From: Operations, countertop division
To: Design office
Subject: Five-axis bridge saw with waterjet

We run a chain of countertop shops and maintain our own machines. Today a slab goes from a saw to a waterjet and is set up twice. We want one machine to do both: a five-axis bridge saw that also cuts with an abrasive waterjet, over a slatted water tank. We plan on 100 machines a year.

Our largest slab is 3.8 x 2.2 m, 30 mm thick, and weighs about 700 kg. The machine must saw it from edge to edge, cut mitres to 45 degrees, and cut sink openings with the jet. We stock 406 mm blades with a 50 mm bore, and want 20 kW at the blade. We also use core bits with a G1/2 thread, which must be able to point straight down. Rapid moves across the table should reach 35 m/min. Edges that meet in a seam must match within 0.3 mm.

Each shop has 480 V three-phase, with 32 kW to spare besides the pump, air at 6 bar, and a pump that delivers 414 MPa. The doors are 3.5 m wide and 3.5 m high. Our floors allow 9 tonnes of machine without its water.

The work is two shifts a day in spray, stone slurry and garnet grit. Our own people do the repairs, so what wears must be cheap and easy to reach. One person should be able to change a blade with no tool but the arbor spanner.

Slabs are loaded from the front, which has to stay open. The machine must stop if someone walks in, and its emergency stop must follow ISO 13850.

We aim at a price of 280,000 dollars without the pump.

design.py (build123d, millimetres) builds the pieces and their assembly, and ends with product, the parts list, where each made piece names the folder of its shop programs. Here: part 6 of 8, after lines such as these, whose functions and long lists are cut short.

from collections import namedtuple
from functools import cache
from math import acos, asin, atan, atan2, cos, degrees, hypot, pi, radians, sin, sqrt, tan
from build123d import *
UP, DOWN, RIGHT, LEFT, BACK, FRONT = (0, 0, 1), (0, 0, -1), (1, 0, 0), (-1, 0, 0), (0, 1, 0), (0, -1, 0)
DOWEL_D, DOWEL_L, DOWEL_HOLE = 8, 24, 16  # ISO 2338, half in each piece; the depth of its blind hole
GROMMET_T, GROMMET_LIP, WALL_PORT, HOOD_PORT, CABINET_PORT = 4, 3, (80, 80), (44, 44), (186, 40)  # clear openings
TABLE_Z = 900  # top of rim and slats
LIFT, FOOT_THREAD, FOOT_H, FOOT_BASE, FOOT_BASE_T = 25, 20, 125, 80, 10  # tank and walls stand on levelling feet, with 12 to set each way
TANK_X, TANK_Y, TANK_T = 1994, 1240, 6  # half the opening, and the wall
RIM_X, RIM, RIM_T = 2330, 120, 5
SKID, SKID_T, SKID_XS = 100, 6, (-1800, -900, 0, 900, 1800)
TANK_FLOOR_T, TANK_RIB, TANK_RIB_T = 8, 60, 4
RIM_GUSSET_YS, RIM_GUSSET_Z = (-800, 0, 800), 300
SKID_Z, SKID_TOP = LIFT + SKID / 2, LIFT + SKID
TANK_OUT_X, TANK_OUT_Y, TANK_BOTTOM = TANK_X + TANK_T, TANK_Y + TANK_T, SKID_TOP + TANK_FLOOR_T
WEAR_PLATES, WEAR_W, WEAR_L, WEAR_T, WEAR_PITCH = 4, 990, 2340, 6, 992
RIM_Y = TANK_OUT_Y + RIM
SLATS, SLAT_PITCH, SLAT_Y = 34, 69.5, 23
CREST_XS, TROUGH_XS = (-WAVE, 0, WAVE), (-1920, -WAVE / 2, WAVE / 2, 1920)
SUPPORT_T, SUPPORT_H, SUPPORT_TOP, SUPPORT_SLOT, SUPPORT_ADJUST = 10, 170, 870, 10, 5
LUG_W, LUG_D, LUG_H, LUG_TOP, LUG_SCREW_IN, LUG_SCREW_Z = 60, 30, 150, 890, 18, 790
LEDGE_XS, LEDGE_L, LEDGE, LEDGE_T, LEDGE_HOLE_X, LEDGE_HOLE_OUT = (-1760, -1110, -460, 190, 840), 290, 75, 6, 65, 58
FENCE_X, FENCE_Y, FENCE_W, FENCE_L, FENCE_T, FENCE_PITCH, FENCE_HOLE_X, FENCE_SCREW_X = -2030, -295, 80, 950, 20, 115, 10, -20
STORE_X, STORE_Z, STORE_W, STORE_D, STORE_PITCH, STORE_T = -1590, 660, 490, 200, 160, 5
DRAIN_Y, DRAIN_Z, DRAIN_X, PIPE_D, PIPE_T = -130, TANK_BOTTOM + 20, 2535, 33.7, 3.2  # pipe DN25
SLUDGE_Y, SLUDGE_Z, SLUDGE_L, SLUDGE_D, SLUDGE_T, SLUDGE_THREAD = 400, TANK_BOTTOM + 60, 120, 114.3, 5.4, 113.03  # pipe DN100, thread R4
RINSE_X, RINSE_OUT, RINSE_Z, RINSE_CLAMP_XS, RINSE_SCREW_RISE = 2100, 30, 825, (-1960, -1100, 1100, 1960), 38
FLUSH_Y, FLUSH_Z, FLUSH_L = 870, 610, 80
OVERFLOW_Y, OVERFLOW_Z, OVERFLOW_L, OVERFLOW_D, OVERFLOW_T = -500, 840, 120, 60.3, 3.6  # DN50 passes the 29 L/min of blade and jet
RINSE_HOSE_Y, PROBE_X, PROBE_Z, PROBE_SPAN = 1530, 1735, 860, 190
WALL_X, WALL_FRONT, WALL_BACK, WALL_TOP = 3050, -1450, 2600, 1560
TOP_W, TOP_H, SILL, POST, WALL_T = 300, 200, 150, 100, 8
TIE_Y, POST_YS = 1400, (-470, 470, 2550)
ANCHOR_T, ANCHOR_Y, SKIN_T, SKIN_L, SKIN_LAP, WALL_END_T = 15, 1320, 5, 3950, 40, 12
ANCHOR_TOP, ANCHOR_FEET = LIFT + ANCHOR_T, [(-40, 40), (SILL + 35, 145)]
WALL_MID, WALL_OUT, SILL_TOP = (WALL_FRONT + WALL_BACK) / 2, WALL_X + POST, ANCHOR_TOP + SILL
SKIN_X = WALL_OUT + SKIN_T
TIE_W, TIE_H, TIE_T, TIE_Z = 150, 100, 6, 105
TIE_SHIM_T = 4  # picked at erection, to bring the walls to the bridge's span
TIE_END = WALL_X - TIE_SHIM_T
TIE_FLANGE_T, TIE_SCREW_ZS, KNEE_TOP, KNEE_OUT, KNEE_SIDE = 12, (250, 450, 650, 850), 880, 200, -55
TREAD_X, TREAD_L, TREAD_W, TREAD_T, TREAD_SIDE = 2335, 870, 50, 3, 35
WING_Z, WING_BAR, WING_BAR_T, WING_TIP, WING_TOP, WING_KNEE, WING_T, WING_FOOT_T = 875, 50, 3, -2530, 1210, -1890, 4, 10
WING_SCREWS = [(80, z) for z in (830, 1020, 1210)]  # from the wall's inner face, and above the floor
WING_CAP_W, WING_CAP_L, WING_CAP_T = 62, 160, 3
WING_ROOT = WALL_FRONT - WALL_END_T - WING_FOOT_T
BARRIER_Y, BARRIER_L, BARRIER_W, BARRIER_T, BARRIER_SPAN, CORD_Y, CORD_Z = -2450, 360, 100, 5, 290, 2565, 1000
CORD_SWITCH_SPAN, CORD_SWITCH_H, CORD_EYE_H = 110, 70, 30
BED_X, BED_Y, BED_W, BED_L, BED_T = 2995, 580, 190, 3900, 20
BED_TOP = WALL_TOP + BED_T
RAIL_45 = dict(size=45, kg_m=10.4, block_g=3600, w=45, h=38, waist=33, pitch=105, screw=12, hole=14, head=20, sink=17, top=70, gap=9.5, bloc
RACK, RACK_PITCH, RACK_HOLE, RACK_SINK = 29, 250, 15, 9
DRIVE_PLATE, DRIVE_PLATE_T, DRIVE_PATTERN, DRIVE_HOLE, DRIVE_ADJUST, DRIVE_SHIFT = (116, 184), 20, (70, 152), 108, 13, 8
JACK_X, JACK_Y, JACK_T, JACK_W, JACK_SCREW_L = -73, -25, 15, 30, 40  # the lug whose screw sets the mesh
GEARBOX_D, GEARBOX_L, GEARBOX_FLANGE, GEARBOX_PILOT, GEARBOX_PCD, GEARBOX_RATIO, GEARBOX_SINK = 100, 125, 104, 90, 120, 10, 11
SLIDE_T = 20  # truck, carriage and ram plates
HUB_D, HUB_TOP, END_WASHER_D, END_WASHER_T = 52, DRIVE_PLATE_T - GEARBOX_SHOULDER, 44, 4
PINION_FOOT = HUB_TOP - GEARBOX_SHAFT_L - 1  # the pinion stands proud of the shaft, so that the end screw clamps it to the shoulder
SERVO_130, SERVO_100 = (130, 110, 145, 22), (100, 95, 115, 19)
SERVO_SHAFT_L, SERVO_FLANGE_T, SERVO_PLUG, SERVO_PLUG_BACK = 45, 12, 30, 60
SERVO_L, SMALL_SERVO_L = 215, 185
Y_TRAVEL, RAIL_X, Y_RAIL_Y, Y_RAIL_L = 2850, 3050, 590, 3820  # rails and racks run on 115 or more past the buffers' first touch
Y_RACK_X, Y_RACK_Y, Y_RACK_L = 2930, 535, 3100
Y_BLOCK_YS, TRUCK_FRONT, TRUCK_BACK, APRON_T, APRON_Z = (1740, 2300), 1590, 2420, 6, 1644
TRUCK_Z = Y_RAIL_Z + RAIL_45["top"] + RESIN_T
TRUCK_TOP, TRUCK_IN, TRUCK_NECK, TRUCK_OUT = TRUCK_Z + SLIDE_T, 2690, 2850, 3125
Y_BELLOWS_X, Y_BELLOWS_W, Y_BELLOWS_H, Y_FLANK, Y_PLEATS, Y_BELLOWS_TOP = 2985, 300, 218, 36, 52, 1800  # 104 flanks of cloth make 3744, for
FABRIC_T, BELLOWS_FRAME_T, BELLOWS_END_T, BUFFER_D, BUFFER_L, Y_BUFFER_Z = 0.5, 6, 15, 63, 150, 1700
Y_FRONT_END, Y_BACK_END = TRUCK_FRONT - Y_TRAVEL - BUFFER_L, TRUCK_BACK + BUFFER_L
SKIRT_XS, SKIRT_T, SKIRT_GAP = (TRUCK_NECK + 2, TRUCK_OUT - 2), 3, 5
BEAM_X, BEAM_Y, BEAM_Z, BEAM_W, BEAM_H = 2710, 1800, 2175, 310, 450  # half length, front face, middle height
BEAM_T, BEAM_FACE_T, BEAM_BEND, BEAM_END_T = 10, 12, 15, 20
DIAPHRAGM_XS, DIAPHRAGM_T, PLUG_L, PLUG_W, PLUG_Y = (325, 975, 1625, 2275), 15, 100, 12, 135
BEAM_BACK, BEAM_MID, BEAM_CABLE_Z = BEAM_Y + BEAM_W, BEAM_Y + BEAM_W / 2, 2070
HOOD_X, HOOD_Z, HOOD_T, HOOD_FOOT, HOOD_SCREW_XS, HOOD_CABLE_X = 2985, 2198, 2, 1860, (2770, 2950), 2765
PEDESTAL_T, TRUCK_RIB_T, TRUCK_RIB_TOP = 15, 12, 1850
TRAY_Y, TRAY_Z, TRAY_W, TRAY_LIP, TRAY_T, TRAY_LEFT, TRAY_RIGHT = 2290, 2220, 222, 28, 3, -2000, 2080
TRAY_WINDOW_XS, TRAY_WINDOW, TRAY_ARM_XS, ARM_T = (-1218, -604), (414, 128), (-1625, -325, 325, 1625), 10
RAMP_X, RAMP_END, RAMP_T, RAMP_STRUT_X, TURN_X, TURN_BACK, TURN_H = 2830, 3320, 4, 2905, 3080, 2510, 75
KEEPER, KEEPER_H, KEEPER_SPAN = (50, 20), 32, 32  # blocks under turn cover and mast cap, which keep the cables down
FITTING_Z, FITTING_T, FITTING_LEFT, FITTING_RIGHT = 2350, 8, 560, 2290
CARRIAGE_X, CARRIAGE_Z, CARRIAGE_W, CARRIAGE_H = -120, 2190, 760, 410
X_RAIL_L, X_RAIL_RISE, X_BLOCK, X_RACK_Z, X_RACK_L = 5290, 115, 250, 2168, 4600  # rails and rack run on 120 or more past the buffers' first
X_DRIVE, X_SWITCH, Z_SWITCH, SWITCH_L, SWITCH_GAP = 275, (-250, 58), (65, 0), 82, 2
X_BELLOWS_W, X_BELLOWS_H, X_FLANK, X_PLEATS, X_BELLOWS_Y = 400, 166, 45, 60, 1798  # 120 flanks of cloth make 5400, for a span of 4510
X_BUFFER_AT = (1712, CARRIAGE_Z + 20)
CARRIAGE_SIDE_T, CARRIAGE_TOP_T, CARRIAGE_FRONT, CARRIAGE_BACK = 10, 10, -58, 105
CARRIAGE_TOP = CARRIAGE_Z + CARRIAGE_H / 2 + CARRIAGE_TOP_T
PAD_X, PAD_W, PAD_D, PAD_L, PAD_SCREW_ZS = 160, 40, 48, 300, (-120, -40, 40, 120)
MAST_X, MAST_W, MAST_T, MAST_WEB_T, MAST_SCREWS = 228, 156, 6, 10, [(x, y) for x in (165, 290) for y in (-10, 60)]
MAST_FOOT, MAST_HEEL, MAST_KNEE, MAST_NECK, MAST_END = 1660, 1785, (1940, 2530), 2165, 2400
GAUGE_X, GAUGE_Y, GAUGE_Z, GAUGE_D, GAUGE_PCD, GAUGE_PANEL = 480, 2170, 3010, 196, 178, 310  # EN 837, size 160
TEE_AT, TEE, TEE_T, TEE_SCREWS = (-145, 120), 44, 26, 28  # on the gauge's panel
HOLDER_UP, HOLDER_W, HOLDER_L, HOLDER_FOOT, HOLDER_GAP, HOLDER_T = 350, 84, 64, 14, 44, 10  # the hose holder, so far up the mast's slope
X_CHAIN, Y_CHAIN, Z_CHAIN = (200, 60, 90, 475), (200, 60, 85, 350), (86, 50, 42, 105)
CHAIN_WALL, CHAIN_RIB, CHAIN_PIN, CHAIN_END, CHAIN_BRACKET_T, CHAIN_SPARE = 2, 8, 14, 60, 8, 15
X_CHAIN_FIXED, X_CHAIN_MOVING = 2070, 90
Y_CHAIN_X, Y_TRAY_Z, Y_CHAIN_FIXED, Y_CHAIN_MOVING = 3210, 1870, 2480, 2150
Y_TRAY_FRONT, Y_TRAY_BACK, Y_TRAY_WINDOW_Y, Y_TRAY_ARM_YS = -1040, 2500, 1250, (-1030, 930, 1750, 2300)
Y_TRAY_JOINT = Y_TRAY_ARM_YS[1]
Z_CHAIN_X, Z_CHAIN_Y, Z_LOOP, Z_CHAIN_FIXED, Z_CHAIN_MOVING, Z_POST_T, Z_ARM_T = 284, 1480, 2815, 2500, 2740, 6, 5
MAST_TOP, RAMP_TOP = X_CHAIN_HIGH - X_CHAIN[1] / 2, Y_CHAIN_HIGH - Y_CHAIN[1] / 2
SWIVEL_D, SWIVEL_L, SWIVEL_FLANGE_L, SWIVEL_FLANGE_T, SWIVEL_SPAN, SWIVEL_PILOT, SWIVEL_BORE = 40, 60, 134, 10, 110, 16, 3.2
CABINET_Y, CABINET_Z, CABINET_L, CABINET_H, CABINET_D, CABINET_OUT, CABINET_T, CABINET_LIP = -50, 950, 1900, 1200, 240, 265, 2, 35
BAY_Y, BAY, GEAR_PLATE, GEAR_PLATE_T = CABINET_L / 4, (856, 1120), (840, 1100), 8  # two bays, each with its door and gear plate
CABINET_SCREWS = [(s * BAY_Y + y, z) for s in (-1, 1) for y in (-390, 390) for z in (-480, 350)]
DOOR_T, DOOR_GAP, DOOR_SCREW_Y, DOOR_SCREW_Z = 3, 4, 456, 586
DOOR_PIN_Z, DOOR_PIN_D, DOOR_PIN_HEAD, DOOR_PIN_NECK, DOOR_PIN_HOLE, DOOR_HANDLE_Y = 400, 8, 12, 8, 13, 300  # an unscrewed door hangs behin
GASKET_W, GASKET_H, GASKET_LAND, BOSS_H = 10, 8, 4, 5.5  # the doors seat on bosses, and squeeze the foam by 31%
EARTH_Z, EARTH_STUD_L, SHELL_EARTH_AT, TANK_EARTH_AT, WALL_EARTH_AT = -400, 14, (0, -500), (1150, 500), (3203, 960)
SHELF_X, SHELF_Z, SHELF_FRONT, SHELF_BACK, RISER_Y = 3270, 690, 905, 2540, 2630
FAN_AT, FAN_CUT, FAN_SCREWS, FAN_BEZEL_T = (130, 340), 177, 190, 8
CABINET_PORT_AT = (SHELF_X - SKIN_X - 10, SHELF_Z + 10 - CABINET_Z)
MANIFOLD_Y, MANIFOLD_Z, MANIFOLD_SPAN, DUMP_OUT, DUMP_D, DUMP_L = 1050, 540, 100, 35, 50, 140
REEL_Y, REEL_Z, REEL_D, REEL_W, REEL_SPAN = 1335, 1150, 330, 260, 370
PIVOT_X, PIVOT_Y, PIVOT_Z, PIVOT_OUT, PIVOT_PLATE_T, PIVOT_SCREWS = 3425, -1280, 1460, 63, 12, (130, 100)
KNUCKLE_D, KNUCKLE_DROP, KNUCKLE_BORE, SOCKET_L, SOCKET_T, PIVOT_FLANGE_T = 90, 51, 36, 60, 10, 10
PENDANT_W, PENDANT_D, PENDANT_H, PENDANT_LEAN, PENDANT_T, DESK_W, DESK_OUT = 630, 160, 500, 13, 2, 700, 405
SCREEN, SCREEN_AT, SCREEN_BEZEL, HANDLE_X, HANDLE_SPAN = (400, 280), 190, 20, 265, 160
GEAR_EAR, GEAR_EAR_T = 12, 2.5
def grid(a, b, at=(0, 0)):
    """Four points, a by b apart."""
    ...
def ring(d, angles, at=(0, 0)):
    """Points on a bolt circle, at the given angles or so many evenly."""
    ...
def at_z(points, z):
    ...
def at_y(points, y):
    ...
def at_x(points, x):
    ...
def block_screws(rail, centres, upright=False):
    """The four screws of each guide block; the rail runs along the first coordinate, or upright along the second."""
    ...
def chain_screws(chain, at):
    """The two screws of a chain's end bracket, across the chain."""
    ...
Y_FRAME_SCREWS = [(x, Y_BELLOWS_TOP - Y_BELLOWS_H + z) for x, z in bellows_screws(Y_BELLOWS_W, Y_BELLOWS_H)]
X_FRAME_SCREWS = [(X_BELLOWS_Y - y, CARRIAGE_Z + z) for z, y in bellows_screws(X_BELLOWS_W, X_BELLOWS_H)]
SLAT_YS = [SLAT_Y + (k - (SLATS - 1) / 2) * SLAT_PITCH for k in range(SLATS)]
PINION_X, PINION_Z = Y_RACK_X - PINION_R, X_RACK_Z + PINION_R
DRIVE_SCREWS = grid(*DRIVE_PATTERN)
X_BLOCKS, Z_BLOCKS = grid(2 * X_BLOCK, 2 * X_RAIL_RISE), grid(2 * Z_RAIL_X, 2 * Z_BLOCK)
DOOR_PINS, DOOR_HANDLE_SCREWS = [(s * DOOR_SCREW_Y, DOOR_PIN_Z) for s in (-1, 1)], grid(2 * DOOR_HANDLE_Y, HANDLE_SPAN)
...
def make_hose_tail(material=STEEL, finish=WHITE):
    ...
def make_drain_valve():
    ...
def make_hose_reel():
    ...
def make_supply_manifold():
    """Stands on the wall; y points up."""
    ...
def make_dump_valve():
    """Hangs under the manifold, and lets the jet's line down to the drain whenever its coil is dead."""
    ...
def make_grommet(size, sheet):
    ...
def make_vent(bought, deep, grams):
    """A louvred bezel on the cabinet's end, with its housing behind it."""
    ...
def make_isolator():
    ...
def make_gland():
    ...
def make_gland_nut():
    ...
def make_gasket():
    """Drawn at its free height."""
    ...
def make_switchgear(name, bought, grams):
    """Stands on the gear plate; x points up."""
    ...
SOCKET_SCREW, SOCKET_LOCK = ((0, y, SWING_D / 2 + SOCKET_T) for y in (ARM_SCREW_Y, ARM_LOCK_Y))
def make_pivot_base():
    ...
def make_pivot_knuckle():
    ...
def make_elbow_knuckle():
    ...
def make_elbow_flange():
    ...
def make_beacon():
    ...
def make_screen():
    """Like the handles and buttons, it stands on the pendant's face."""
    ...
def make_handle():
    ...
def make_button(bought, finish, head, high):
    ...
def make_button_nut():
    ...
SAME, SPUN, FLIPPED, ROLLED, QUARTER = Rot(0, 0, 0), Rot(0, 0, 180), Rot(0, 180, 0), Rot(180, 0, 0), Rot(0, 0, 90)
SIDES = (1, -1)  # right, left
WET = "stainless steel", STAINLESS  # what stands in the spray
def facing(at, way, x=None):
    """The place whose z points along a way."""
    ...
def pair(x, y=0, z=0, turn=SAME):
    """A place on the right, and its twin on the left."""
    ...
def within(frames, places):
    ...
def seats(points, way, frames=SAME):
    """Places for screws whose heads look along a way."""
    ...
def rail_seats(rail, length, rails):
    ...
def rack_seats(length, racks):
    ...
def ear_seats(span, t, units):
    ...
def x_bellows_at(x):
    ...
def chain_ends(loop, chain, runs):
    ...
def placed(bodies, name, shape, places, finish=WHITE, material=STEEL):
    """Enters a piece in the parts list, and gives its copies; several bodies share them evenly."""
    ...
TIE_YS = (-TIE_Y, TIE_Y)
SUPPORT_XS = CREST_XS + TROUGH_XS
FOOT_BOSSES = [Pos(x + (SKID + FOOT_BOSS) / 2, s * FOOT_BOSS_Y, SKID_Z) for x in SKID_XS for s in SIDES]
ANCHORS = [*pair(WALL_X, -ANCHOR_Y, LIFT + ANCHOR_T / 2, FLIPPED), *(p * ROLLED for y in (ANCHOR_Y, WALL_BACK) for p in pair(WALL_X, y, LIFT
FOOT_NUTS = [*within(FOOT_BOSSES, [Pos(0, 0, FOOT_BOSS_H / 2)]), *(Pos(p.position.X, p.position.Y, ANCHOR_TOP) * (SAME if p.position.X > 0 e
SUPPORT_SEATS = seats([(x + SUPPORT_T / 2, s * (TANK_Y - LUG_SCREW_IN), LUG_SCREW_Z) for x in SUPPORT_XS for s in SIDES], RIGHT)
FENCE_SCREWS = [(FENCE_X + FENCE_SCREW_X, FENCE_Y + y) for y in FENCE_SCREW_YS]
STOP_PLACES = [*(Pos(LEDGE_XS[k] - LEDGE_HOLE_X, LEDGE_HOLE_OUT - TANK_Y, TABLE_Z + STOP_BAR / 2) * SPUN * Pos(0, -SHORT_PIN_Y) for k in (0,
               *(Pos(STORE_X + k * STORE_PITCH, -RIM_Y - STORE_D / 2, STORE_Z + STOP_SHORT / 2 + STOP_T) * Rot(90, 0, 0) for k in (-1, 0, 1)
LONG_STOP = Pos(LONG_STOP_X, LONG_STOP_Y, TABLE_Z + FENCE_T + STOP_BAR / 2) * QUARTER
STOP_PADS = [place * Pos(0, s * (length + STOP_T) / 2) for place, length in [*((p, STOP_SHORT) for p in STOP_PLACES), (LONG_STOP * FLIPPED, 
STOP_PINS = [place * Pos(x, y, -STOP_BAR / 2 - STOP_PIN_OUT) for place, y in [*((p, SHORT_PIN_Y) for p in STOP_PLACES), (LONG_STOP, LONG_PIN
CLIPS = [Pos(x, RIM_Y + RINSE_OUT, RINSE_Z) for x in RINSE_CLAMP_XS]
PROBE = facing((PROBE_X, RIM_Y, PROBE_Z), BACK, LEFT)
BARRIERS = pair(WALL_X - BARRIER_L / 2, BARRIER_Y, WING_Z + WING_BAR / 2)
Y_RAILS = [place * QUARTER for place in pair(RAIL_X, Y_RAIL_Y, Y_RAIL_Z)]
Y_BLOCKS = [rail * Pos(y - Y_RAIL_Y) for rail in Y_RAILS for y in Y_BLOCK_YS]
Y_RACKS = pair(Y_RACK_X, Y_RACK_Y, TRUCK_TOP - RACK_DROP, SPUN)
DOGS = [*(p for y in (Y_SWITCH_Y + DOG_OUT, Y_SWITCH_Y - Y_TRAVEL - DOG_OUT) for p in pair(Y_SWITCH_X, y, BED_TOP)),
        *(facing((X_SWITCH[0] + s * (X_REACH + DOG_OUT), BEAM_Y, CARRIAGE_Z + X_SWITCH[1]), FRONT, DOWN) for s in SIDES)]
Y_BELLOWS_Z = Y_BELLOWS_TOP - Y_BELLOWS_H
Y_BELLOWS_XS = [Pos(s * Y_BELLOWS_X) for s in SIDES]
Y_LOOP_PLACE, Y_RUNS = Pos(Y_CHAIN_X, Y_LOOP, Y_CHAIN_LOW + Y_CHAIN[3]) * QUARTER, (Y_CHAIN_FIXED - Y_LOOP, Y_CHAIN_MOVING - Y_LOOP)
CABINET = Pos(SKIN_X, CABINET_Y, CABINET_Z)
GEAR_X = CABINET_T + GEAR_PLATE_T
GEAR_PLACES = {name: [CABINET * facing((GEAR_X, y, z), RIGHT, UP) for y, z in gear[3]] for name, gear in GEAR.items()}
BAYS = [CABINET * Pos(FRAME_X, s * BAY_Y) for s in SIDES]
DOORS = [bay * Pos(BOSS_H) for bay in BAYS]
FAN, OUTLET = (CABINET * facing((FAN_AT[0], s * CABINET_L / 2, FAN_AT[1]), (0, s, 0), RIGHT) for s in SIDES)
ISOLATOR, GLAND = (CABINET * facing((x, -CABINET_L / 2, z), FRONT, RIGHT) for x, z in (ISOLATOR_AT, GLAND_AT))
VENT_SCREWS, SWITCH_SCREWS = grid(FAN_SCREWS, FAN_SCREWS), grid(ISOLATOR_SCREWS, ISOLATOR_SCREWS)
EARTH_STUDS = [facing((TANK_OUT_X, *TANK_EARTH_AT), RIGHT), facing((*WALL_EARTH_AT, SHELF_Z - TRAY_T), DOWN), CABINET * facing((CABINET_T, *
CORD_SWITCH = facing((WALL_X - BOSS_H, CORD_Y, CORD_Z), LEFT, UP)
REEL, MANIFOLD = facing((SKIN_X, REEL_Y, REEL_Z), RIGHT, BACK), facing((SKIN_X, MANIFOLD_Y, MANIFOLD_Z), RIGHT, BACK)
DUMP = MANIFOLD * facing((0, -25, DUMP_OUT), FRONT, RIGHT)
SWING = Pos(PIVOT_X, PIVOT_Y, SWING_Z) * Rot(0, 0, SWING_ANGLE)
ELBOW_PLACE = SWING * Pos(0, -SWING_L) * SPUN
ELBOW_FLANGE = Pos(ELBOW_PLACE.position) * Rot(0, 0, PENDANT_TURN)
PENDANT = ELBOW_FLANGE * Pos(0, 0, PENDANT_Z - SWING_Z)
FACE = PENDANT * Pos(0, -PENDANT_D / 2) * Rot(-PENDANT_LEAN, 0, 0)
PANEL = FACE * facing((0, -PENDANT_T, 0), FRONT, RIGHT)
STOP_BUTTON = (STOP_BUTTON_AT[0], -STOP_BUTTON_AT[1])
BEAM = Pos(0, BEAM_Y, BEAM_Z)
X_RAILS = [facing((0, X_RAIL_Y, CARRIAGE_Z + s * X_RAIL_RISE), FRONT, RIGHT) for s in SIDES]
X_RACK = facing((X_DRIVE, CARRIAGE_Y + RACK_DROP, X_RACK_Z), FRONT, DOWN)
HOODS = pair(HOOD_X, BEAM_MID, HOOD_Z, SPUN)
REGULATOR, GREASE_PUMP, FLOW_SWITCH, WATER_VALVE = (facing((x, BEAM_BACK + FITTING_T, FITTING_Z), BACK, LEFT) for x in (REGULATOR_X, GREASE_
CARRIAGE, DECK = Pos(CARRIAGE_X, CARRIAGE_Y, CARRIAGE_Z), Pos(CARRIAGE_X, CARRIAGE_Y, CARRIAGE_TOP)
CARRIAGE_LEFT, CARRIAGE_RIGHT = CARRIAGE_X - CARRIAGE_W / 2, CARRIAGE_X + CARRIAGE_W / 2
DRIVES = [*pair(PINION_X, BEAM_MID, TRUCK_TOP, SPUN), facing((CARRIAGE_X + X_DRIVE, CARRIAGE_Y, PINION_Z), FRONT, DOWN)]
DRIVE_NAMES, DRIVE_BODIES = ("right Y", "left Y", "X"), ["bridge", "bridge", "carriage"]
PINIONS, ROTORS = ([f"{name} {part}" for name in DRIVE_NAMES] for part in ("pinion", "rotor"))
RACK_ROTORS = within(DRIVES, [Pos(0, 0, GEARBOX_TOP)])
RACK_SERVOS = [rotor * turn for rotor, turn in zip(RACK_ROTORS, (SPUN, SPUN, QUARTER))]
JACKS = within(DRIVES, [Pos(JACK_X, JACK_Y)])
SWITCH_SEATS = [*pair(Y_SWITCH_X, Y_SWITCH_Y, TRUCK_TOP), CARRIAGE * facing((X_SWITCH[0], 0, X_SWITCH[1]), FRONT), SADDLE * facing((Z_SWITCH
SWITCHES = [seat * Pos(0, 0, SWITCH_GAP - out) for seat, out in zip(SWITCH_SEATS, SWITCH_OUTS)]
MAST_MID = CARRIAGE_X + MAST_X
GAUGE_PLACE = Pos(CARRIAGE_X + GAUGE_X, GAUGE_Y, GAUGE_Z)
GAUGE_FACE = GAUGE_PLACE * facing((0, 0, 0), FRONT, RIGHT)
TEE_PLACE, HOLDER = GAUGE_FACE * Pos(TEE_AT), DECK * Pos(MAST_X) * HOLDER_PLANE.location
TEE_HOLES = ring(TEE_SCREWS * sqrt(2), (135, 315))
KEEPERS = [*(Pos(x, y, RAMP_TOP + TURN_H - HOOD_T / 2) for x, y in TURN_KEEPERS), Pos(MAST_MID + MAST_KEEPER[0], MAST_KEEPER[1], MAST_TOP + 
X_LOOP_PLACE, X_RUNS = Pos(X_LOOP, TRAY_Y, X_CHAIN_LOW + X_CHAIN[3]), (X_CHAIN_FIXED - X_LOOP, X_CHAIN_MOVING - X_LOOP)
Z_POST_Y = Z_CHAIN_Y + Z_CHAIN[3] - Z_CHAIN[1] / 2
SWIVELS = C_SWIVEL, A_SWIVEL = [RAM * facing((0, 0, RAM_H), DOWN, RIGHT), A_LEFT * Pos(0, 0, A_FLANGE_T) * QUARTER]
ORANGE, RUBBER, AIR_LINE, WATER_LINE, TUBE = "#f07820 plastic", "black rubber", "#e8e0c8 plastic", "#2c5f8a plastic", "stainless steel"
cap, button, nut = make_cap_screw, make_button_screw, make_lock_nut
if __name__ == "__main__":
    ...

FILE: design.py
    assembly = Compound(children=[
        # tank
        *placed("frame", "Tank skid", make_tank_skid(), [Pos(x, 0, SKID_Z) for x in SKID_XS]),  # Tank skid
        *placed("frame", "Foot boss", make_foot_boss(), FOOT_BOSSES),  # Foot boss
        *placed("frame", "Levelling foot", make_levelling_foot(), [place * Pos(0, 0, -place.position.Z) for place in FOOT_NUTS]),  # Levelling foot
        *placed("frame", "Foot nut", make_plain_nut(FOOT_THREAD), FOOT_NUTS),  # Foot nut
        *placed("frame", "Tank floor", make_tank_floor(), [Pos(0, s * TANK_OUT_Y / 2, SKID_TOP) for s in SIDES], GREY),  # Tank floor
        *placed("frame", "Wear plate", make_wear_plate(), [Pos((k - (WEAR_PLATES - 1) / 2) * WEAR_PITCH, SLAT_Y, TANK_BOTTOM) for k in range(WEAR_PLATES)], GREY),  # Wear plate
        *placed("frame", "Tank side", make_tank_side(), [Pos(0, s * (TANK_Y + TANK_T / 2), TANK_BOTTOM) for s in SIDES], GREY),  # Tank side
        *placed("frame", "Tank end", make_tank_end(), Pos(-TANK_X - TANK_T / 2, 0, TANK_BOTTOM), GREY),  # Tank end
        *placed("frame", "Drain end", make_drain_end(), Pos(TANK_X + TANK_T / 2, 0, TANK_BOTTOM), GREY),  # Drain end
        *placed("frame", "Tank rib", make_tank_rib(), [Pos(x, s * (TANK_OUT_Y + TANK_RIB / 2), SKID_TOP) for x in SKID_XS for s in SIDES]),  # Tank rib
        *placed("frame", "Front rim", make_front_rim(), Pos(0, RIM / 2 - RIM_Y, TABLE_Z - RIM / 2)),  # Front rim
        *placed("frame", "Rear rim", make_rear_rim(), Pos(0, RIM_Y - RIM / 2, TABLE_Z - RIM / 2)),  # Rear rim
        *placed("frame", "Side rim", make_side_rim(), Pos((RIM_X + TANK_OUT_X) / 2, 0, TABLE_Z)),  # Side rim
        *placed("frame", "Fence rim", make_fence_rim(), Pos(-(RIM_X + TANK_OUT_X) / 2, 0, TABLE_Z)),  # Fence rim
        *placed("frame", "Rim cap", make_rim_cap(), [Pos(x, y, TABLE_Z - RIM / 2) for x, y in grid(RIM_X + TANK_OUT_X, 2 * RIM_Y - TANK_T)]),  # Rim cap
        *placed("frame", "Rim gusset", make_rim_gusset(), [p for y in RIM_GUSSET_YS for p in pair(TANK_OUT_X, y, RIM_GUSSET_Z, SPUN)]),  # Rim gusset
        *placed("frame", "Support lug", make_support_lug(), [Pos(x - (SUPPORT_T + LUG_W) / 2, s * (TANK_Y - LUG_D / 2), LUG_TOP) * turn for x in SUPPORT_XS for s, turn in zip(SIDES, (SAME, SPUN))]),  # Support lug
        *placed("frame", "Front ledge", make_front_ledge(), [Pos(x, -TANK_Y, TABLE_Z) * Rot(-90, 0, 0) for x in LEDGE_XS]),  # Front ledge
        *placed("frame", "Stop store", make_stop_store(), Pos(STORE_X, -RIM_Y, STORE_Z)),  # Stop store
        *placed("frame", "Drain nipple", make_drain_nipple(), facing((TANK_OUT_X, DRAIN_Y, DRAIN_Z), RIGHT)),  # Drain nipple
        *placed("frame", "Sludge nipple", make_sludge_nipple(), facing((TANK_OUT_X, SLUDGE_Y, SLUDGE_Z), RIGHT)),  # Sludge nipple
        *placed("frame", "Sludge cap", make_sludge_cap(), facing((TANK_OUT_X + SLUDGE_L - 30, SLUDGE_Y, SLUDGE_Z), RIGHT)),  # Sludge cap
        *placed("frame", "Overflow pipe", make_overflow_pipe(), Pos(TANK_OUT_X, OVERFLOW_Y, OVERFLOW_Z)),  # Overflow pipe
        *placed("frame", "Flush nipple", make_hose_tail(), [facing((s * TANK_OUT_X, FLUSH_Y, FLUSH_Z), (s, 0, 0)) for s in SIDES]),  # Flush nipple
        *placed("frame", "Drain valve", make_drain_valve(), facing((DRAIN_X - 15, DRAIN_Y, DRAIN_Z), RIGHT, UP)),  # Drain valve
        *placed("frame", "Crest support", make_crest_support(), [Pos(x, 0, SUPPORT_TOP) for x in CREST_XS], "zinc steel"),  # Crest support
        *placed("frame", "Trough support", make_trough_support(), [Pos(x, 0, SUPPORT_TOP) for x in TROUGH_XS], "zinc steel"),  # Trough support
        *placed("frame", "Support washer", make_washer(), SUPPORT_SEATS, *WET),  # Support washer
        *placed("frame", "Support screw", cap(10, 35), within(SUPPORT_SEATS, [Pos(0, 0, 2)]), *WET),  # Support screw
        *placed("frame", "Slat", make_slat(), [Pos(0, y, TABLE_Z) for y in SLAT_YS], "#303030 paint"),  # Slat
        *placed("frame", "Fence", make_fence(), Pos(FENCE_X, FENCE_Y, TABLE_Z)),  # Fence
        *placed("frame", "Fence screw", cap(8, 35), seats(at_z(FENCE_SCREWS, TABLE_Z + FENCE_T), UP), *WET),  # Fence screw
        *placed("frame", "Fence nut", nut(8), seats(at_z(FENCE_SCREWS, TABLE_Z - RIM_T), DOWN), *WET),  # Fence nut
        *placed("frame", "Stop bar", make_stop_bar(), STOP_PLACES),  # Stop bar
        *placed("frame", "Long stop bar", make_long_stop_bar(), LONG_STOP),  # Long stop bar
        *placed("frame", "Stop pad", make_stop_pad(), STOP_PADS),  # Stop pad
        *placed("frame", "Stop pin", make_stop_pin(), STOP_PINS),  # Stop pin
        *placed("frame", "Rinse pipe", make_rinse_pipe(), Pos(0, RIM_Y + RINSE_OUT, RINSE_Z), *WET),  # Rinse pipe
        *placed("frame", "Rinse tail", make_hose_tail(STAINLESS, "stainless steel"), [facing((s * RINSE_X, RIM_Y + RINSE_OUT, RINSE_Z), (s, 0, 0)) for s in SIDES]),  # Rinse tail
        *placed("frame", "Pipe clip", make_pipe_clip(), CLIPS),  # Pipe clip
        *placed("frame", "Clip screw", button(5, 8), seats([(0, 3 - RINSE_OUT, RINSE_SCREW_RISE)], BACK, CLIPS), *WET),  # Clip screw
        *placed("frame", "Blade probe", make_blade_probe(), PROBE),  # Blade probe
        *placed("frame", "Probe screw", button(5, 10), ear_seats(PROBE_SPAN, 5, PROBE), *WET),  # Probe screw
        # walls
        *placed("frame", "Anchor plate", make_anchor_plate(), ANCHORS),  # Anchor plate
        *placed("frame", "Wall sill", make_wall_sill(), pair(WALL_X + SILL / 2, WALL_MID, ANCHOR_TOP + SILL / 2)),  # Wall sill
        *placed("frame", "Wall post", make_wall_post(), [p for y in POST_YS for p in pair(WALL_X + POST / 2, y, SILL_TOP)]),  # Wall post
        *placed("frame", "Tie post", make_tie_post(), [p for y in TIE_YS for p in pair(WALL_X + POST / 2, y, SILL_TOP, SPUN)]),  # Tie post
        *placed("frame", "Wall top", make_wall_top(), pair(WALL_OUT - TOP_W / 2, WALL_MID, WALL_TOP - TOP_H / 2)),  # Wall top
        *placed("frame", "Wall skin", make_wall_skin(), Pos(SKIN_T / 2 - SKIN_X, WALL_MID, SILL_TOP)),  # Wall skin
        *placed("frame", "Cabinet skin", make_cabinet_skin(), Pos(SKIN_X - SKIN_T / 2, WALL_MID, SILL_TOP)),  # Cabinet skin
        *placed("frame", "Wall end", make_wall_end(), [p for y in (WALL_FRONT - WALL_END_T / 2, WALL_BACK + WALL_END_T / 2) for p in pair(WALL_X, y, 0, SPUN)]),  # Wall end
        *placed("frame", "Rail bed", make_rail_bed(), pair(BED_X, BED_Y, WALL_TOP + BED_T / 2, FLIPPED)),  # Rail bed
        *placed("frame", "Y rack seat", make_y_rack_seat(), pair(Y_RACK_X + RACK_HOLE, Y_RACK_Y, BED_TOP)),  # Y rack seat
        *placed(["frame", "frame", "bridge"], "Limit dog", make_limit_dog(), DOGS),  # Limit dog
        *placed("frame", "Bellows end", make_bellows_end(), [p for y in (Y_FRONT_END - BELLOWS_END_T / 2, Y_BACK_END + BELLOWS_END_T / 2) for p in pair(Y_BELLOWS_X, y, WALL_TOP)]),  # Bellows end
        *placed("frame", "Y tray arm", make_y_tray_arm(), [Pos(WALL_OUT, y, WALL_TOP) for y in Y_TRAY_ARM_YS]),  # Y tray arm
        *placed("frame", "Y tray", make_y_tray(), Pos(Y_CHAIN_X, Y_TRAY_BACK, Y_TRAY_Z)),  # Y tray
        *placed("frame", "Front tray", make_front_tray(), Pos(Y_CHAIN_X, Y_TRAY_JOINT, Y_TRAY_Z)),  # Front tray
        *placed("frame", "Cable shelf", make_cable_shelf(), Pos(SHELF_X, SHELF_BACK, SHELF_Z)),  # Cable shelf
        *placed("frame", "Pendant stub", make_pendant_stub(), Pos(WALL_OUT, PIVOT_Y, PIVOT_Z)),  # Pendant stub
        *placed("frame", "Pivot plate", make_pivot_plate(), Pos(PIVOT_X - PIVOT_OUT, PIVOT_Y, PIVOT_Z)),  # Pivot plate
        *placed("frame", "Floor tie", make_floor_tie(), [Pos(0, y, TIE_Z) for y in TIE_YS]),  # Floor tie
        *placed("frame", "Tie flange", make_tie_flange(), [p for y in TIE_YS for p in pair(TIE_END - TIE_FLANGE_T / 2, y)]),  # Tie flange
        *placed("frame", "Tie shim", make_tie_shim(), [p for y in TIE_YS for p in pair(WALL_X - TIE_SHIM_T / 2, y)]),  # Tie shim
        *placed("frame", "Tie knee", make_tie_knee(), [p for y in TIE_YS for p in pair(TIE_END - TIE_FLANGE_T, y + KNEE_SIDE, TIE_Z + TIE_H / 2, SPUN)]),  # Tie knee
        *placed("frame", "Tread strip", make_tread_strip(), [p for y in TIE_YS for s in SIDES for p in pair(TREAD_X, y + s * TREAD_SIDE, TIE_Z + TIE_H / 2)], RUBBER, "rubber"),  # Tread strip
        *placed("frame", "Tie screw", cap(12, 30), [facing((s * (TIE_END - TIE_FLANGE_T), y, z), (-s, 0, 0)) for y in TIE_YS for s in SIDES for z in TIE_SCREW_ZS]),  # Tie screw
        *placed("frame", "Wing foot", make_wing_foot(), pair(WALL_X, WING_ROOT + WING_FOOT_T / 2, 0, SPUN)),  # Wing foot
        *placed("frame", "Wing bar", make_wing_bar(), pair(WALL_X + WING_BAR / 2, WING_ROOT, WING_Z)),  # Wing bar
        *placed("frame", "Wing plate", make_wing_plate(), pair(WALL_X + WING_BAR + WING_T / 2, WING_ROOT, WING_Z)),  # Wing plate
        *placed("frame", "Barrier arm", make_barrier_arm(), pair(WALL_X - BARRIER_L / 2, BARRIER_Y, WING_Z)),  # Barrier arm
        *placed("frame", "Wing cap", make_wing_cap(), pair(WALL_X + WING_BAR - WING_CAP_W / 2 - 1, WING_TIP, WING_Z + WING_BAR / 2)),  # Wing cap
        *placed("frame", "Wing screw", cap(10, 20), seats([(s * (WALL_X + x), WING_ROOT, z) for s in SIDES for x, z in WING_SCREWS], FRONT)),  # Wing screw
        *placed("frame", "Light barrier", make_light_barrier(), BARRIERS),  # Light barrier
        *placed("frame", "Barrier screw", button(5, 10), ear_seats(BARRIER_SPAN, 4, BARRIERS)),  # Barrier screw
        *placed("frame", "Cord boss", make_weld_boss(), ear_seats(CORD_SWITCH_SPAN, -BOSS_H, CORD_SWITCH)),  # Cord boss
        *placed("frame", "Cord switch", make_cord_switch(), CORD_SWITCH),  # Cord switch
        *placed("frame", "Cord screw", button(5, 8), ear_seats(CORD_SWITCH_SPAN, 3, CORD_SWITCH)),  # Cord screw
        *placed("frame", "Cord eye", make_cord_eye(), facing((-WALL_X, CORD_Y, CORD_Z), RIGHT, UP)),  # Cord eye
        *placed("frame", "Y rail resin", make_rail_resin(RAIL_45, Y_RAIL_L), Y_RAILS),  # Y rail resin
        *placed("frame", "Y rail", make_rail(RAIL_45, Y_RAIL_L), Y_RAILS),  # Y rail
        *placed("frame", "Y rail screw", cap(12, 40), rail_seats(RAIL_45, Y_RAIL_L, Y_RAILS)),  # Y rail screw
        *placed("frame", "Y rack resin", make_rack_resin(Y_RACK_L), Y_RACKS),  # Y rack resin
        *placed("frame", "Y rack", make_rack(Y_RACK_L), Y_RACKS),  # Y rack
        *placed("frame", "Y rack screw", cap(8, 40), rack_seats(Y_RACK_L, Y_RACKS)),  # Y rack screw
        *placed("frame", "Y buffer", make_buffer(), [*seats([(0, Y_FRONT_END, Y_BUFFER_Z)], BACK, Y_BELLOWS_XS), *seats([(0, Y_BACK_END, Y_BUFFER_Z)], FRONT, Y_BELLOWS_XS)]),  # Y buffer
        *placed("frame", "Front bellows", make_bellows(Y_BELLOWS_W, Y_BELLOWS_H, Y_FLANK, Y_PLEATS, TRUCK_FRONT - Y_FRONT_END), pair(Y_BELLOWS_X, Y_FRONT_END, Y_BELLOWS_Z)),  # Front bellows
        *placed("frame", "Rear bellows", make_bellows(Y_BELLOWS_W, Y_BELLOWS_H, Y_FLANK, Y_PLEATS, BUFFER_L), pair(Y_BELLOWS_X, TRUCK_BACK, Y_BELLOWS_Z)),  # Rear bellows
        *placed(["frame", "bridge"], "Y bellows frame", make_bellows_frame(Y_BELLOWS_W, Y_BELLOWS_H, Y_FLANK), [p for y in (Y_FRONT_END, Y_BACK_END - BELLOWS_FRAME_T, TRUCK_FRONT - BELLOWS_FRAME_T, TRUCK_BACK) for p in pair(Y_BELLOWS_X, y, Y_BELLOWS_Z)]),  # Y bellows frame
        *placed("frame", "Wall bellows screw", button(5, 20), [*seats(at_y(Y_FRAME_SCREWS, Y_FRONT_END - BELLOWS_END_T), FRONT, Y_BELLOWS_XS), *seats(at_y(Y_FRAME_SCREWS, Y_BACK_END + BELLOWS_END_T), BACK, Y_BELLOWS_XS)]),  # Wall bellows screw
        *placed("frame", "Y chain", make_energy_chain(Y_CHAIN, *Y_RUNS), Y_LOOP_PLACE),  # Y chain
        *placed(["frame", "bridge"], "Y chain bracket", make_chain_bracket(Y_CHAIN), chain_ends(Y_LOOP_PLACE, Y_CHAIN, Y_RUNS)),  # Y chain bracket
        *placed(["frame", "bridge"], "Y chain screw", cap(6, 12), seats([(x, y - CHAIN_END / 2, z) for y, z in ((Y_CHAIN_FIXED, Y_TRAY_Z - TRAY_T), (Y_CHAIN_MOVING, RAMP_TOP - RAMP_T)) for x in chain_screws(Y_CHAIN, Y_CHAIN_X)], DOWN)),  # Y chain screw
        # cabinet and supplies
        *placed("frame", "Cabinet shell", make_cabinet_shell(), CABINET),  # Cabinet shell
        *placed("frame", "Cabinet end", make_cabinet_end(), CABINET * Pos(0, (CABINET_L - CABINET_T) / 2)),  # Cabinet end
        *placed("frame", "Mains end", make_mains_end(), CABINET * Pos(0, (CABINET_T - CABINET_L) / 2)),  # Mains end
        *placed("frame", "Cabinet frame", make_cabinet_frame(), CABINET * Pos(CABINET_D)),  # Cabinet frame
        *placed("frame", "Door boss", make_weld_boss(), seats(at_x(DOOR_SCREWS, 0), RIGHT, BAYS)),  # Door boss
        *placed("frame", "Door pin", make_door_pin(), seats(at_x(DOOR_PINS, 0), RIGHT, BAYS)),  # Door pin
        *placed("frame", "Door gasket", make_gasket(), BAYS),  # Door gasket
        *placed("frame", "Earth stud", make_earth_stud(STEEL), EARTH_STUDS),  # Earth stud
        *placed("frame", "Cabinet grommet", make_grommet(CABINET_PORT, CABINET_T), [CABINET * facing((CABINET_PORT_AT[0], s * (CABINET_L - CABINET_T) / 2, CABINET_PORT_AT[1]), (0, -s, 0), RIGHT) for s in SIDES]),  # Cabinet grommet
        *placed("frame", "Wall grommet", make_grommet(WALL_PORT, SKIN_T), facing((SKIN_X - SKIN_T / 2, RINSE_HOSE_Y, MANIFOLD_Z), RIGHT)),  # Wall grommet
        *placed("frame", "Filter fan", make_vent("filter fan 24 V 20 W, 200 m3/h, IP54", 70, 800), FAN),  # Filter fan
        *placed("frame", "Outlet filter", make_vent("outlet filter, IP54", 25, 350), OUTLET),  # Outlet filter
        *placed("frame", "Isolator", make_isolator(), ISOLATOR),  # Isolator
        *placed("frame", "Bezel screw", button(4, 16), [*seats(at_z(VENT_SCREWS, FAN_BEZEL_T), UP, [FAN, OUTLET]), *seats(at_z(SWITCH_SCREWS, FAN_BEZEL_T), UP, ISOLATOR)]),  # Bezel screw
        *placed("frame", "Bezel nut", nut(4), [*seats(at_z(VENT_SCREWS, -CABINET_T), DOWN, [FAN, OUTLET]), *seats(at_z(SWITCH_SCREWS, -CABINET_T), DOWN, ISOLATOR)]),  # Bezel nut
        *placed("frame", "Gland", make_gland(), GLAND),  # Gland
        *placed("frame", "Gland nut", make_gland_nut(), GLAND * Pos(0, 0, -CABINET_T) * ROLLED),  # Gland nut
        *placed("frame", "Gear plate", make_gear_plate(), CABINET * Pos(CABINET_T, -BAY_Y), "aluminium", ALUMINIUM),  # Gear plate
        *placed("frame", "Power plate", make_power_plate(), CABINET * Pos(CABINET_T, BAY_Y), "aluminium", ALUMINIUM),  # Power plate
        *placed("frame", "Cabinet screw", cap(8, 25), seats(at_x(CABINET_SCREWS, GEAR_X), RIGHT, CABINET)),  # Cabinet screw
        *placed("frame", "Servo drive", make_switchgear("Servo drive", "servo drive 480 V, 7 A rated, 21 A peak, braking resistor, safe stop 1, brake output", 3200), GEAR_PLACES["Servo drive"]),  # Servo drive
        *placed("frame", "Spindle inverter", make_switchgear("Spindle inverter", "inverter 480 V, 22 kW, 45 A, with fan, brake chopper and safe stop 1", 12000), GEAR_PLACES["Spindle inverter"]),  # Spindle inverter
        *placed("frame", "Brake resistor", make_switchgear("Brake resistor", "braking resistor 27 ohm, 22 kW for 1 s, guarded, with thermal switch", 2500), GEAR_PLACES["Brake resistor"]),  # Brake resistor
        *placed("frame", "Controller", make_switchgear("Controller", "CNC controller with field bus and I/O, 24 V 40 W", 1800), GEAR_PLACES["Controller"]),  # Controller
        *placed("frame", "Safety relay", make_switchgear("Safety relay", "two-channel safety relay, 24 V, three instant and two delayed contacts", 350), GEAR_PLACES["Safety relay"]),  # Safety relay
        *placed("frame", "Power supply", make_switchgear("Power supply", "power supply 480 V to 24 V, 20 A, with four electronic fuses", 1100), GEAR_PLACES["Power supply"]),  # Power supply
        *placed("frame", "Contactor", make_switchgear("Contactor", "contactor 80 A, 24 V coil, mirror contact", 1600), GEAR_PLACES["Contactor"]),  # Contactor
        *placed("frame", "Main breaker", make_switchgear("Main breaker", "main circuit breaker 480 V, 80 A", 1500), GEAR_PLACES["Main breaker"]),  # Main breaker
        *placed("frame", "Fuse block", make_switchgear("Fuse block", "three-pole fuse holders 480 V: 63 A, 32 A and 6 A", 1300), GEAR_PLACES["Fuse block"]),  # Fuse block
        *placed("frame", "Earth bar", make_switchgear("Earth bar", "earth bar with 20 terminals to 25 mm2", 700), GEAR_PLACES["Earth bar"]),  # Earth bar
        *placed("frame", "Gear screw", button(5, 10), seats(at_x(GEAR_SCREWS, GEAR_X + GEAR_EAR_T), RIGHT, CABINET)),  # Gear screw
        *placed("frame", "Cabinet door", make_cabinet_door(), DOORS, WHITE, ALUMINIUM),  # Cabinet door
        *placed("frame", "Door stud", make_earth_stud(ALUMINIUM), seats([(0, 0, EARTH_Z)], LEFT, DOORS)),  # Door stud
        *placed("frame", "Door handle", make_handle(), within(DOORS, [facing((DOOR_T, s * DOOR_HANDLE_Y, 0), RIGHT, BACK) for s in SIDES])),  # Door handle
        *placed("frame", "Door handle screw", button(5, 12), seats(at_x(DOOR_HANDLE_SCREWS, 0), LEFT, DOORS)),  # Door handle screw
        *placed("frame", "Door screw", button(5, 8), seats(at_x(DOOR_SCREWS, DOOR_T), RIGHT, DOORS)),  # Door screw
        *placed("frame", "Hose reel", make_hose_reel(), REEL),  # Hose reel
        *placed("frame", "Supply manifold", make_supply_manifold(), MANIFOLD),  # Supply manifold

        *placed("frame", "Dump valve", make_dump_valve(), DUMP),  # Dump valve
        *placed("frame", "Wall unit screw", cap(8, 20), [*ear_seats(REEL_SPAN, 5, REEL), *ear_seats(MANIFOLD_SPAN, 6, MANIFOLD)]),  # Wall unit screw
        *placed("frame", "Wall nut", nut(8), [*seats(at_x(CABINET_SCREWS, -SKIN_T), LEFT, CABINET), *(p * ROLLED for p in ear_seats(REEL_SPAN, -SKIN_T, REEL) + ear_seats(MANIFOLD_SPAN, -SKIN_T, MANIFOLD))]),  # Wall nut
        # pendant
        *placed("frame", "Pivot base", make_pivot_base(), Pos(SWING.position)),  # Pivot base
        *placed("frame", "Pivot screw", cap(10, 20), seats(at_x(grid(*PIVOT_SCREWS, (PIVOT_Y, PIVOT_Z)), PIVOT_X - PIVOT_OUT + PIVOT_FLANGE_T), RIGHT)),  # Pivot screw
        *placed("swing arm", "Pivot knuckle", make_pivot_knuckle(), SWING),  # Pivot knuckle
        *placed("swing arm", "Swing arm", make_swing_arm(), SWING, WHITE, "structural steel S355"),  # Swing arm
        *placed("swing arm", "Elbow knuckle", make_elbow_knuckle(), ELBOW_PLACE),  # Elbow knuckle
        *placed("swing arm", "Arm set screw", make_set_screw(), seats([SOCKET_SCREW], UP, [SWING, ELBOW_PLACE])),  # Arm set screw
        *placed("swing arm", "Arm lock screw", cap(8, 16), seats([SOCKET_LOCK], UP, [SWING, ELBOW_PLACE])),  # Arm lock screw
        *placed("swing arm", "Beacon", make_beacon(), ELBOW_PLACE * Pos(0, 0, KNUCKLE_D / 2)),  # Beacon
        *placed("pendant", "Elbow flange", make_elbow_flange(), ELBOW_FLANGE),  # Elbow flange
        *placed("pendant", "Pendant back", make_pendant_back(), PENDANT),  # Pendant back
        *placed("pendant", "Pendant boss", make_pendant_boss(), PENDANT * Pos(0, 0, -PENDANT_T)),  # Pendant boss
        *placed("pendant", "Pendant side", make_pendant_side(), within(PENDANT, pair((PENDANT_W - PENDANT_T) / 2))),  # Pendant side
        *placed("pendant", "Pendant face", make_pendant_face(), FACE),  # Pendant face
        *placed("pendant", "Screen nut", make_clinch_nut(), seats(at_z(SCREEN_SCREWS, -PENDANT_T), DOWN, PANEL)),  # Screen nut
        *placed("pendant", "Pendant desk", make_pendant_desk(), PENDANT * Pos(0, 0, -PENDANT_H)),  # Pendant desk
        *placed("pendant", "Pendant screw", cap(5, 20), seats(at_z(PENDANT_SCREWS, 8), UP, PENDANT)),  # Pendant screw
        *placed("pendant", "Handle", make_handle(), within(PANEL, pair(HANDLE_X, -SCREEN_AT))),  # Handle
        *placed("pendant", "Handle screw", button(5, 12), seats(at_z(HANDLE_SCREWS, -PENDANT_T), DOWN, PANEL)),  # Handle screw
        *placed("pendant", "Stop button", make_button("emergency stop button 22 mm, 40 mm head, twist release, 2 NC", "red plastic", 40, 36), PANEL * Pos(STOP_BUTTON)),  # Stop button
        *placed("pendant", "Push button", make_button("push button 22 mm, 1 NO, 24 V", "black plastic", 29, 18), [PANEL * Pos(p) for p in BUTTONS]),  # Push button
        *placed("pendant", "Button nut", make_button_nut(), seats(at_z([STOP_BUTTON, *BUTTONS], -PENDANT_T), DOWN, PANEL)),  # Button nut
        *placed("pendant", "Screen", make_screen(), PANEL * Pos(0, -SCREEN_AT)),  # Screen
        *placed("pendant", "Screen screw", button(4, 12), seats(at_z(SCREEN_SCREWS, 6), UP, PANEL)),  # Screen screw
        # bridge
        *placed("bridge", "Y block", make_guide_block(RAIL_45), Y_BLOCKS),  # Y block
        *placed("bridge", "Block resin", make_block_resin(), Y_BLOCKS),  # Block resin
        *placed("bridge", "Beam shell", make_beam_shell(), [BEAM, BEAM * FLIPPED]),  # Beam shell
        *placed("bridge", "Diaphragm", make_diaphragm(), [p for x in DIAPHRAGM_XS for p in pair(x, BEAM_Y, BEAM_Z)]),  # Diaphragm
        *placed("bridge", "Beam face", make_beam_face(), pair(BEAM_X / 2, BEAM_Y, BEAM_Z)),  # Beam face
        *placed("bridge", "Beam end", make_beam_end(), pair(BEAM_X + BEAM_END_T / 2, BEAM_Y, BEAM_Z)),  # Beam end
        *placed("bridge", "Rail seat", make_rail_seat(), [Pos(0, BEAM_Y, CARRIAGE_Z + s * X_RAIL_RISE) for s in SIDES]),  # Rail seat
        *placed("bridge", "Rack seat", make_rack_seat(), Pos(X_DRIVE, BEAM_Y, X_RACK_Z - RACK_HOLE)),  # Rack seat
        *placed("bridge", "Truck plate", make_truck_plate(), pair(PINION_X, BEAM_MID, TRUCK_Z + SLIDE_T / 2, FLIPPED)),  # Truck plate
        *placed("bridge", "Pedestal", make_pedestal(), [p for s in SIDES for p in pair(HOOD_X, BEAM_MID + s * (BEAM_W - PEDESTAL_T) / 2, TRUCK_TOP, SPUN)]),  # Pedestal
        *placed("bridge", "Truck rib", make_truck_rib(), pair(HOOD_X + TRUCK_RIB_T / 2, BEAM_MID, TRUCK_TOP)),  # Truck rib
        *placed("bridge", "Truck apron", make_truck_apron(), [p for y in (TRUCK_FRONT + APRON_T / 2, TRUCK_BACK - APRON_T / 2) for p in pair(Y_BELLOWS_X, y, APRON_Z)]),  # Truck apron
        *placed("bridge", "Truck skirt", make_truck_skirt(), [p for x in SKIRT_XS for p in pair(x, BEAM_MID, TRUCK_Z)]),  # Truck skirt
        *placed("bridge", "Tray arm", make_tray_arm(), [Pos(x, BEAM_BACK, TRAY_Z - TRAY_T) for x in TRAY_ARM_XS]),  # Tray arm
        *placed("bridge", "X tray", make_x_tray(), Pos(0, TRAY_Y, TRAY_Z)),  # X tray
        *placed("bridge", "Window tray", make_window_tray(), Pos(0, TRAY_Y, TRAY_Z)),  # Window tray
        *placed("bridge", "Ramp strut", make_ramp_strut(), Pos(RAMP_STRUT_X, BEAM_BACK, HOOD_Z)),  # Ramp strut
        *placed("bridge", "Ramp floor", make_ramp_floor(), Pos(TRAY_RIGHT, TRAY_Y, TRAY_Z)),  # Ramp floor
        *placed("bridge", "Ramp side", make_ramp_side(), [Pos(TRAY_RIGHT, TRAY_Y + s * (TRAY_W + RAMP_T) / 2, TRAY_Z) for s in SIDES]),  # Ramp side
        *placed("bridge", "Turn cover", make_turn_cover(), Pos(RAMP_END, TURN_BACK, RAMP_TOP)),  # Turn cover
        *placed(["bridge"] * 3 + ["carriage"], "Cable keeper", make_cable_keeper(), KEEPERS),  # Cable keeper
        *placed(["bridge"] * 3 + ["carriage"], "Keeper screw", button(5, 12), ear_seats(KEEPER_SPAN, HOOD_T, KEEPERS)),  # Keeper screw
        *placed("bridge", "Fitting rail", make_fitting_rail(), Pos(FITTING_LEFT, BEAM_BACK, FITTING_Z)),  # Fitting rail
        *placed("bridge", "Truck screw", cap(10, 35), seats(at_z(block_screws(RAIL_45, [(s * RAIL_X, y) for s in SIDES for y in Y_BLOCK_YS], True), TRUCK_TOP), UP)),  # Truck screw
        *placed("bridge", "Truck bellows screw", button(5, 12), [*seats(at_y(Y_FRAME_SCREWS, TRUCK_FRONT + APRON_T), BACK, Y_BELLOWS_XS), *seats(at_y(Y_FRAME_SCREWS, TRUCK_BACK - APRON_T), FRONT, Y_BELLOWS_XS)]),  # Truck bellows screw
        *placed("bridge", "Motor hood", make_motor_hood(), HOODS),  # Motor hood
        *placed("bridge", "Hood grommet", make_grommet(HOOD_PORT, HOOD_T), within(HOODS, [Pos(HOOD_CABLE_X - HOOD_X, 0, HOOD_T / 2)])),  # Hood grommet
        *placed("bridge", "Hood screw", button(5, 10), seats([(x - HOOD_X, s * (BEAM_W - PEDESTAL_T) / 2, HOOD_T) for x in HOOD_SCREW_XS for s in SIDES], UP, HOODS)),  # Hood screw
        *placed("bridge", "Air regulator", make_air_regulator(), REGULATOR),  # Air regulator
        *placed("bridge", "Water valve", make_water_valve(), WATER_VALVE),  # Water valve
        *placed("bridge", "Flow switch", make_flow_switch(), FLOW_SWITCH),  # Flow switch
        *placed("bridge", "Grease pump", make_grease_pump(), GREASE_PUMP),  # Grease pump
        *placed("bridge", "Fitting screw", cap(6, 12), seats([(x, BEAM_BACK + FITTING_T + 5, FITTING_Z) for x in FITTING_SCREW_XS], BACK)),  # Fitting screw
        *placed("bridge", "X rail resin", make_rail_resin(RAIL_45, X_RAIL_L), X_RAILS),  # X rail resin
        *placed("bridge", "X rail", make_rail(RAIL_45, X_RAIL_L), X_RAILS),  # X rail
        *placed("bridge", "X rail screw", cap(12, 40), rail_seats(RAIL_45, X_RAIL_L, X_RAILS)),  # X rail screw
        *placed("bridge", "X rack resin", make_rack_resin(X_RACK_L), X_RACK),  # X rack resin
        *placed("bridge", "X rack", make_rack(X_RACK_L), X_RACK),  # X rack
        *placed("bridge", "X rack screw", cap(8, 40), rack_seats(X_RACK_L, X_RACK)),  # X rack screw
        *placed("bridge", "X buffer", make_buffer(), [facing((s * BEAM_X, *X_BUFFER_AT), (-s, 0, 0)) for s in SIDES]),  # X buffer
        *placed("bridge", "Right bellows", make_bellows(X_BELLOWS_W, X_BELLOWS_H, X_FLANK, X_PLEATS, BEAM_X - CARRIAGE_RIGHT), x_bellows_at(CARRIAGE_RIGHT)),  # Right bellows
        *placed("bridge", "Left bellows", make_bellows(X_BELLOWS_W, X_BELLOWS_H, X_FLANK, X_PLEATS, BEAM_X + CARRIAGE_LEFT), x_bellows_at(-BEAM_X)),  # Left bellows
        *placed(["bridge", "carriage"], "X bellows frame", make_bellows_frame(X_BELLOWS_W, X_BELLOWS_H, X_FLANK), [x_bellows_at(x) for x in (-BEAM_X, BEAM_X - BELLOWS_FRAME_T, CARRIAGE_LEFT - BELLOWS_FRAME_T, CARRIAGE_RIGHT)]),  # X bellows frame
        *placed("bridge", "Beam bellows screw", button(5, 25), [facing((s * (BEAM_X + BEAM_END_T), *p), (s, 0, 0)) for s in SIDES for p in X_FRAME_SCREWS]),  # Beam bellows screw
        *placed("bridge", "X chain", make_energy_chain(X_CHAIN, *X_RUNS, fingers=True), X_LOOP_PLACE),  # X chain
        *placed(["bridge", "carriage"], "X chain bracket", make_chain_bracket(X_CHAIN), chain_ends(X_LOOP_PLACE, X_CHAIN, X_RUNS)),  # X chain bracket
        *placed(["bridge", "carriage"], "X chain screw", cap(6, 12), seats([(x - CHAIN_END / 2, y, z) for x, z in ((X_CHAIN_FIXED, TRAY_Z - TRAY_T), (X_CHAIN_MOVING, MAST_TOP - MAST_T)) for y in chain_screws(X_CHAIN, TRAY_Y)], DOWN)),  # X chain screw
        # the three rack drives
        *placed(DRIVE_BODIES, "Drive plate", make_drive_plate(), DRIVES, "blackened steel"),  # Drive plate
        *placed(DRIVE_BODIES, "Gearbox", make_gearbox(), DRIVES),  # Gearbox
        *placed(PINIONS, "Gearbox output", make_gearbox_output(), DRIVES),  # Gearbox output
        *placed(ROTORS, "Gearbox input", make_input(SERVO_130, SUN_FOOT, GEARBOX_TOP, GEARBOX), DRIVES),  # Gearbox input
        *placed(ROTORS, "Gearbox set screw", make_set_screw(), seats([hub_screw(SERVO_130, GEARBOX_TOP)], LEFT, DRIVES)),  # Gearbox set screw
        *placed(DRIVE_BODIES, "Gearbox screw", cap(8, 20), seats(at_z(ring(GEARBOX_PCD, 4), GEARBOX_SINK), DOWN, DRIVES)),  # Gearbox screw
        *placed(PINIONS, "Pinion", make_pinion(), DRIVES),  # Pinion
        *placed(PINIONS, "End washer", make_end_washer(), seats([(0, 0, PINION_FOOT)], DOWN, DRIVES)),  # End washer
        *placed(PINIONS, "End screw", cap(12, 30), seats([(0, 0, PINION_FOOT - END_WASHER_T)], DOWN, DRIVES)),  # End screw
        *placed(DRIVE_BODIES, "Jack lug", make_jack_lug(), JACKS),  # Jack lug
        *placed(DRIVE_BODIES, "Jack screw", make_hex_screw(8, JACK_SCREW_L), seats([(-DRIVE_PLATE[0] / 2 - JACK_SCREW_L, JACK_Y, DRIVE_PLATE_T / 2)], LEFT, DRIVES)),  # Jack screw
        *placed(DRIVE_BODIES, "Jack nut", make_plain_nut(8), seats([(-JACK_T, 0, DRIVE_PLATE_T / 2)], LEFT, JACKS)),  # Jack nut
        *placed(DRIVE_BODIES, "Drive washer", make_washer(), seats(at_z(DRIVE_SCREWS, DRIVE_PLATE_T), UP, DRIVES)),  # Drive washer
        *placed(DRIVE_BODIES, "Drive screw", cap(10, 40), seats(at_z(DRIVE_SCREWS, DRIVE_PLATE_T + 2), UP, DRIVES)),  # Drive screw
        *placed(DRIVE_BODIES, "Rack servo", make_servo(SERVO_130, SERVO_L, SLIDE_SERVO, 9500), RACK_SERVOS),  # Rack servo
        *placed(ROTORS, "Rack servo rotor", make_rotor(SERVO_130, SERVO_L, SLIDE_SERVO), RACK_ROTORS),  # Rack servo rotor
        *placed(DRIVE_BODIES, "Rack servo screw", cap(8, 25), seats(at_z(ring(SERVO_130[2], 4), SERVO_FLANGE_T), UP, RACK_SERVOS)),  # Rack servo screw
        *placed(["bridge", "carriage"], "Home switch", make_home_switch(), SWITCHES),  # Home switch
        *placed(["bridge", "carriage"], "Switch nut", make_thin_nut(12, 1), SWITCH_SEATS),  # Switch nut
        # carriage
        *placed("carriage", "X block", make_guide_block(RAIL_45), [rail * Pos(CARRIAGE_X + s * X_BLOCK) for s in SIDES for rail in X_RAILS]),  # X block
        *placed("carriage", "Carriage base", make_carriage_base(), CARRIAGE),  # Carriage base
        *placed("carriage", "Carriage side", make_carriage_side(), within(CARRIAGE, pair((CARRIAGE_W - CARRIAGE_SIDE_T) / 2))),  # Carriage side
        *placed("carriage", "Carriage top", make_carriage_top(), DECK * Pos(0, 0, -CARRIAGE_TOP_T)),  # Carriage top
        *placed("carriage", "Saddle pad", make_saddle_pad(), within(CARRIAGE, pair(PAD_X))),  # Saddle pad
        *placed("carriage", "Saddle dowel", make_dowel(), seats([(s * PAD_X, DOWEL_L / 2 - PAD_D, 0) for s in SIDES], FRONT, CARRIAGE)),  # Saddle dowel
        *placed("carriage", "Z chain post", make_z_chain_post(), Pos(CARRIAGE_X + Z_CHAIN_X, Z_POST_Y, CARRIAGE_TOP)),  # Z chain post
        *placed("carriage", "Carriage screw", cap(10, 30), seats(at_y(block_screws(RAIL_45, X_BLOCKS), 0), FRONT, CARRIAGE)),  # Carriage screw
        *placed("carriage", "Carriage bellows screw", button(5, 16), [facing((CARRIAGE_X + s * (CARRIAGE_W / 2 - CARRIAGE_SIDE_T), *p), (-s, 0, 0)) for s in SIDES for p in X_FRAME_SCREWS]),  # Carriage bellows screw
        *placed("carriage", "Mast floor", make_mast_floor(), DECK * Pos(MAST_X)),  # Mast floor
        *placed("carriage", "Mast web", make_mast_web(), DECK * Pos(MAST_X - (MAST_W + MAST_WEB_T) / 2)),  # Mast web
        *placed("carriage", "Mast cap", make_mast_cap(), Pos(MAST_MID, MAST_END, MAST_TOP)),  # Mast cap
        *placed("carriage", "Gauge panel", make_gauge_panel(), GAUGE_PLACE),  # Gauge panel
        *placed("carriage", "Mast screw", cap(8, 16), seats(at_z(MAST_SCREWS, MAST_T), UP, DECK)),  # Mast screw
        *placed("carriage", "Gauge", make_gauge(), GAUGE_FACE),  # Gauge
        *placed("carriage", "Gauge dial", make_gauge_dial(), GAUGE_FACE),  # Gauge dial
        *placed("carriage", "Gauge screw", button(5, 16), seats(at_z(ring(GAUGE_PCD, 3), 5), UP, GAUGE_FACE)),  # Gauge screw
        *placed("carriage", "Gauge nut", nut(5), seats(at_z(ring(GAUGE_PCD, 3), -TRAY_T), DOWN, GAUGE_FACE)),  # Gauge nut
        *placed("carriage", "Pressure tee", make_pressure_tee(), TEE_PLACE),  # Pressure tee
        *placed("carriage", "Tee screw", cap(5, 40), seats(at_z(TEE_HOLES, TEE_T), UP, TEE_PLACE)),  # Tee screw
        *placed("carriage", "Tee nut", nut(5), seats(at_z(TEE_HOLES, -TRAY_T), DOWN, TEE_PLACE)),  # Tee nut
        *placed("carriage", "Hose holder", make_hose_holder(), HOLDER),  # Hose holder
        *placed("carriage", "Holder screw", cap(5, 60), seats(at_z(HOLDER_SCREWS, HOLDER_GAP + HOLDER_T), UP, HOLDER)),  # Holder screw
        *placed(["ram", "swivel"], "Pressure swivel", make_pressure_swivel(), SWIVELS),  # Pressure swivel
        *placed(["swivel", "cradle"], "Swivel stem", make_swivel_stem(), SWIVELS),  # Swivel stem
        *placed(["ram", "swivel"], "Swivel screw", cap(8, 20), ear_seats(SWIVEL_SPAN, SWIVEL_FLANGE_T, SWIVELS), *WET),  # Swivel screw
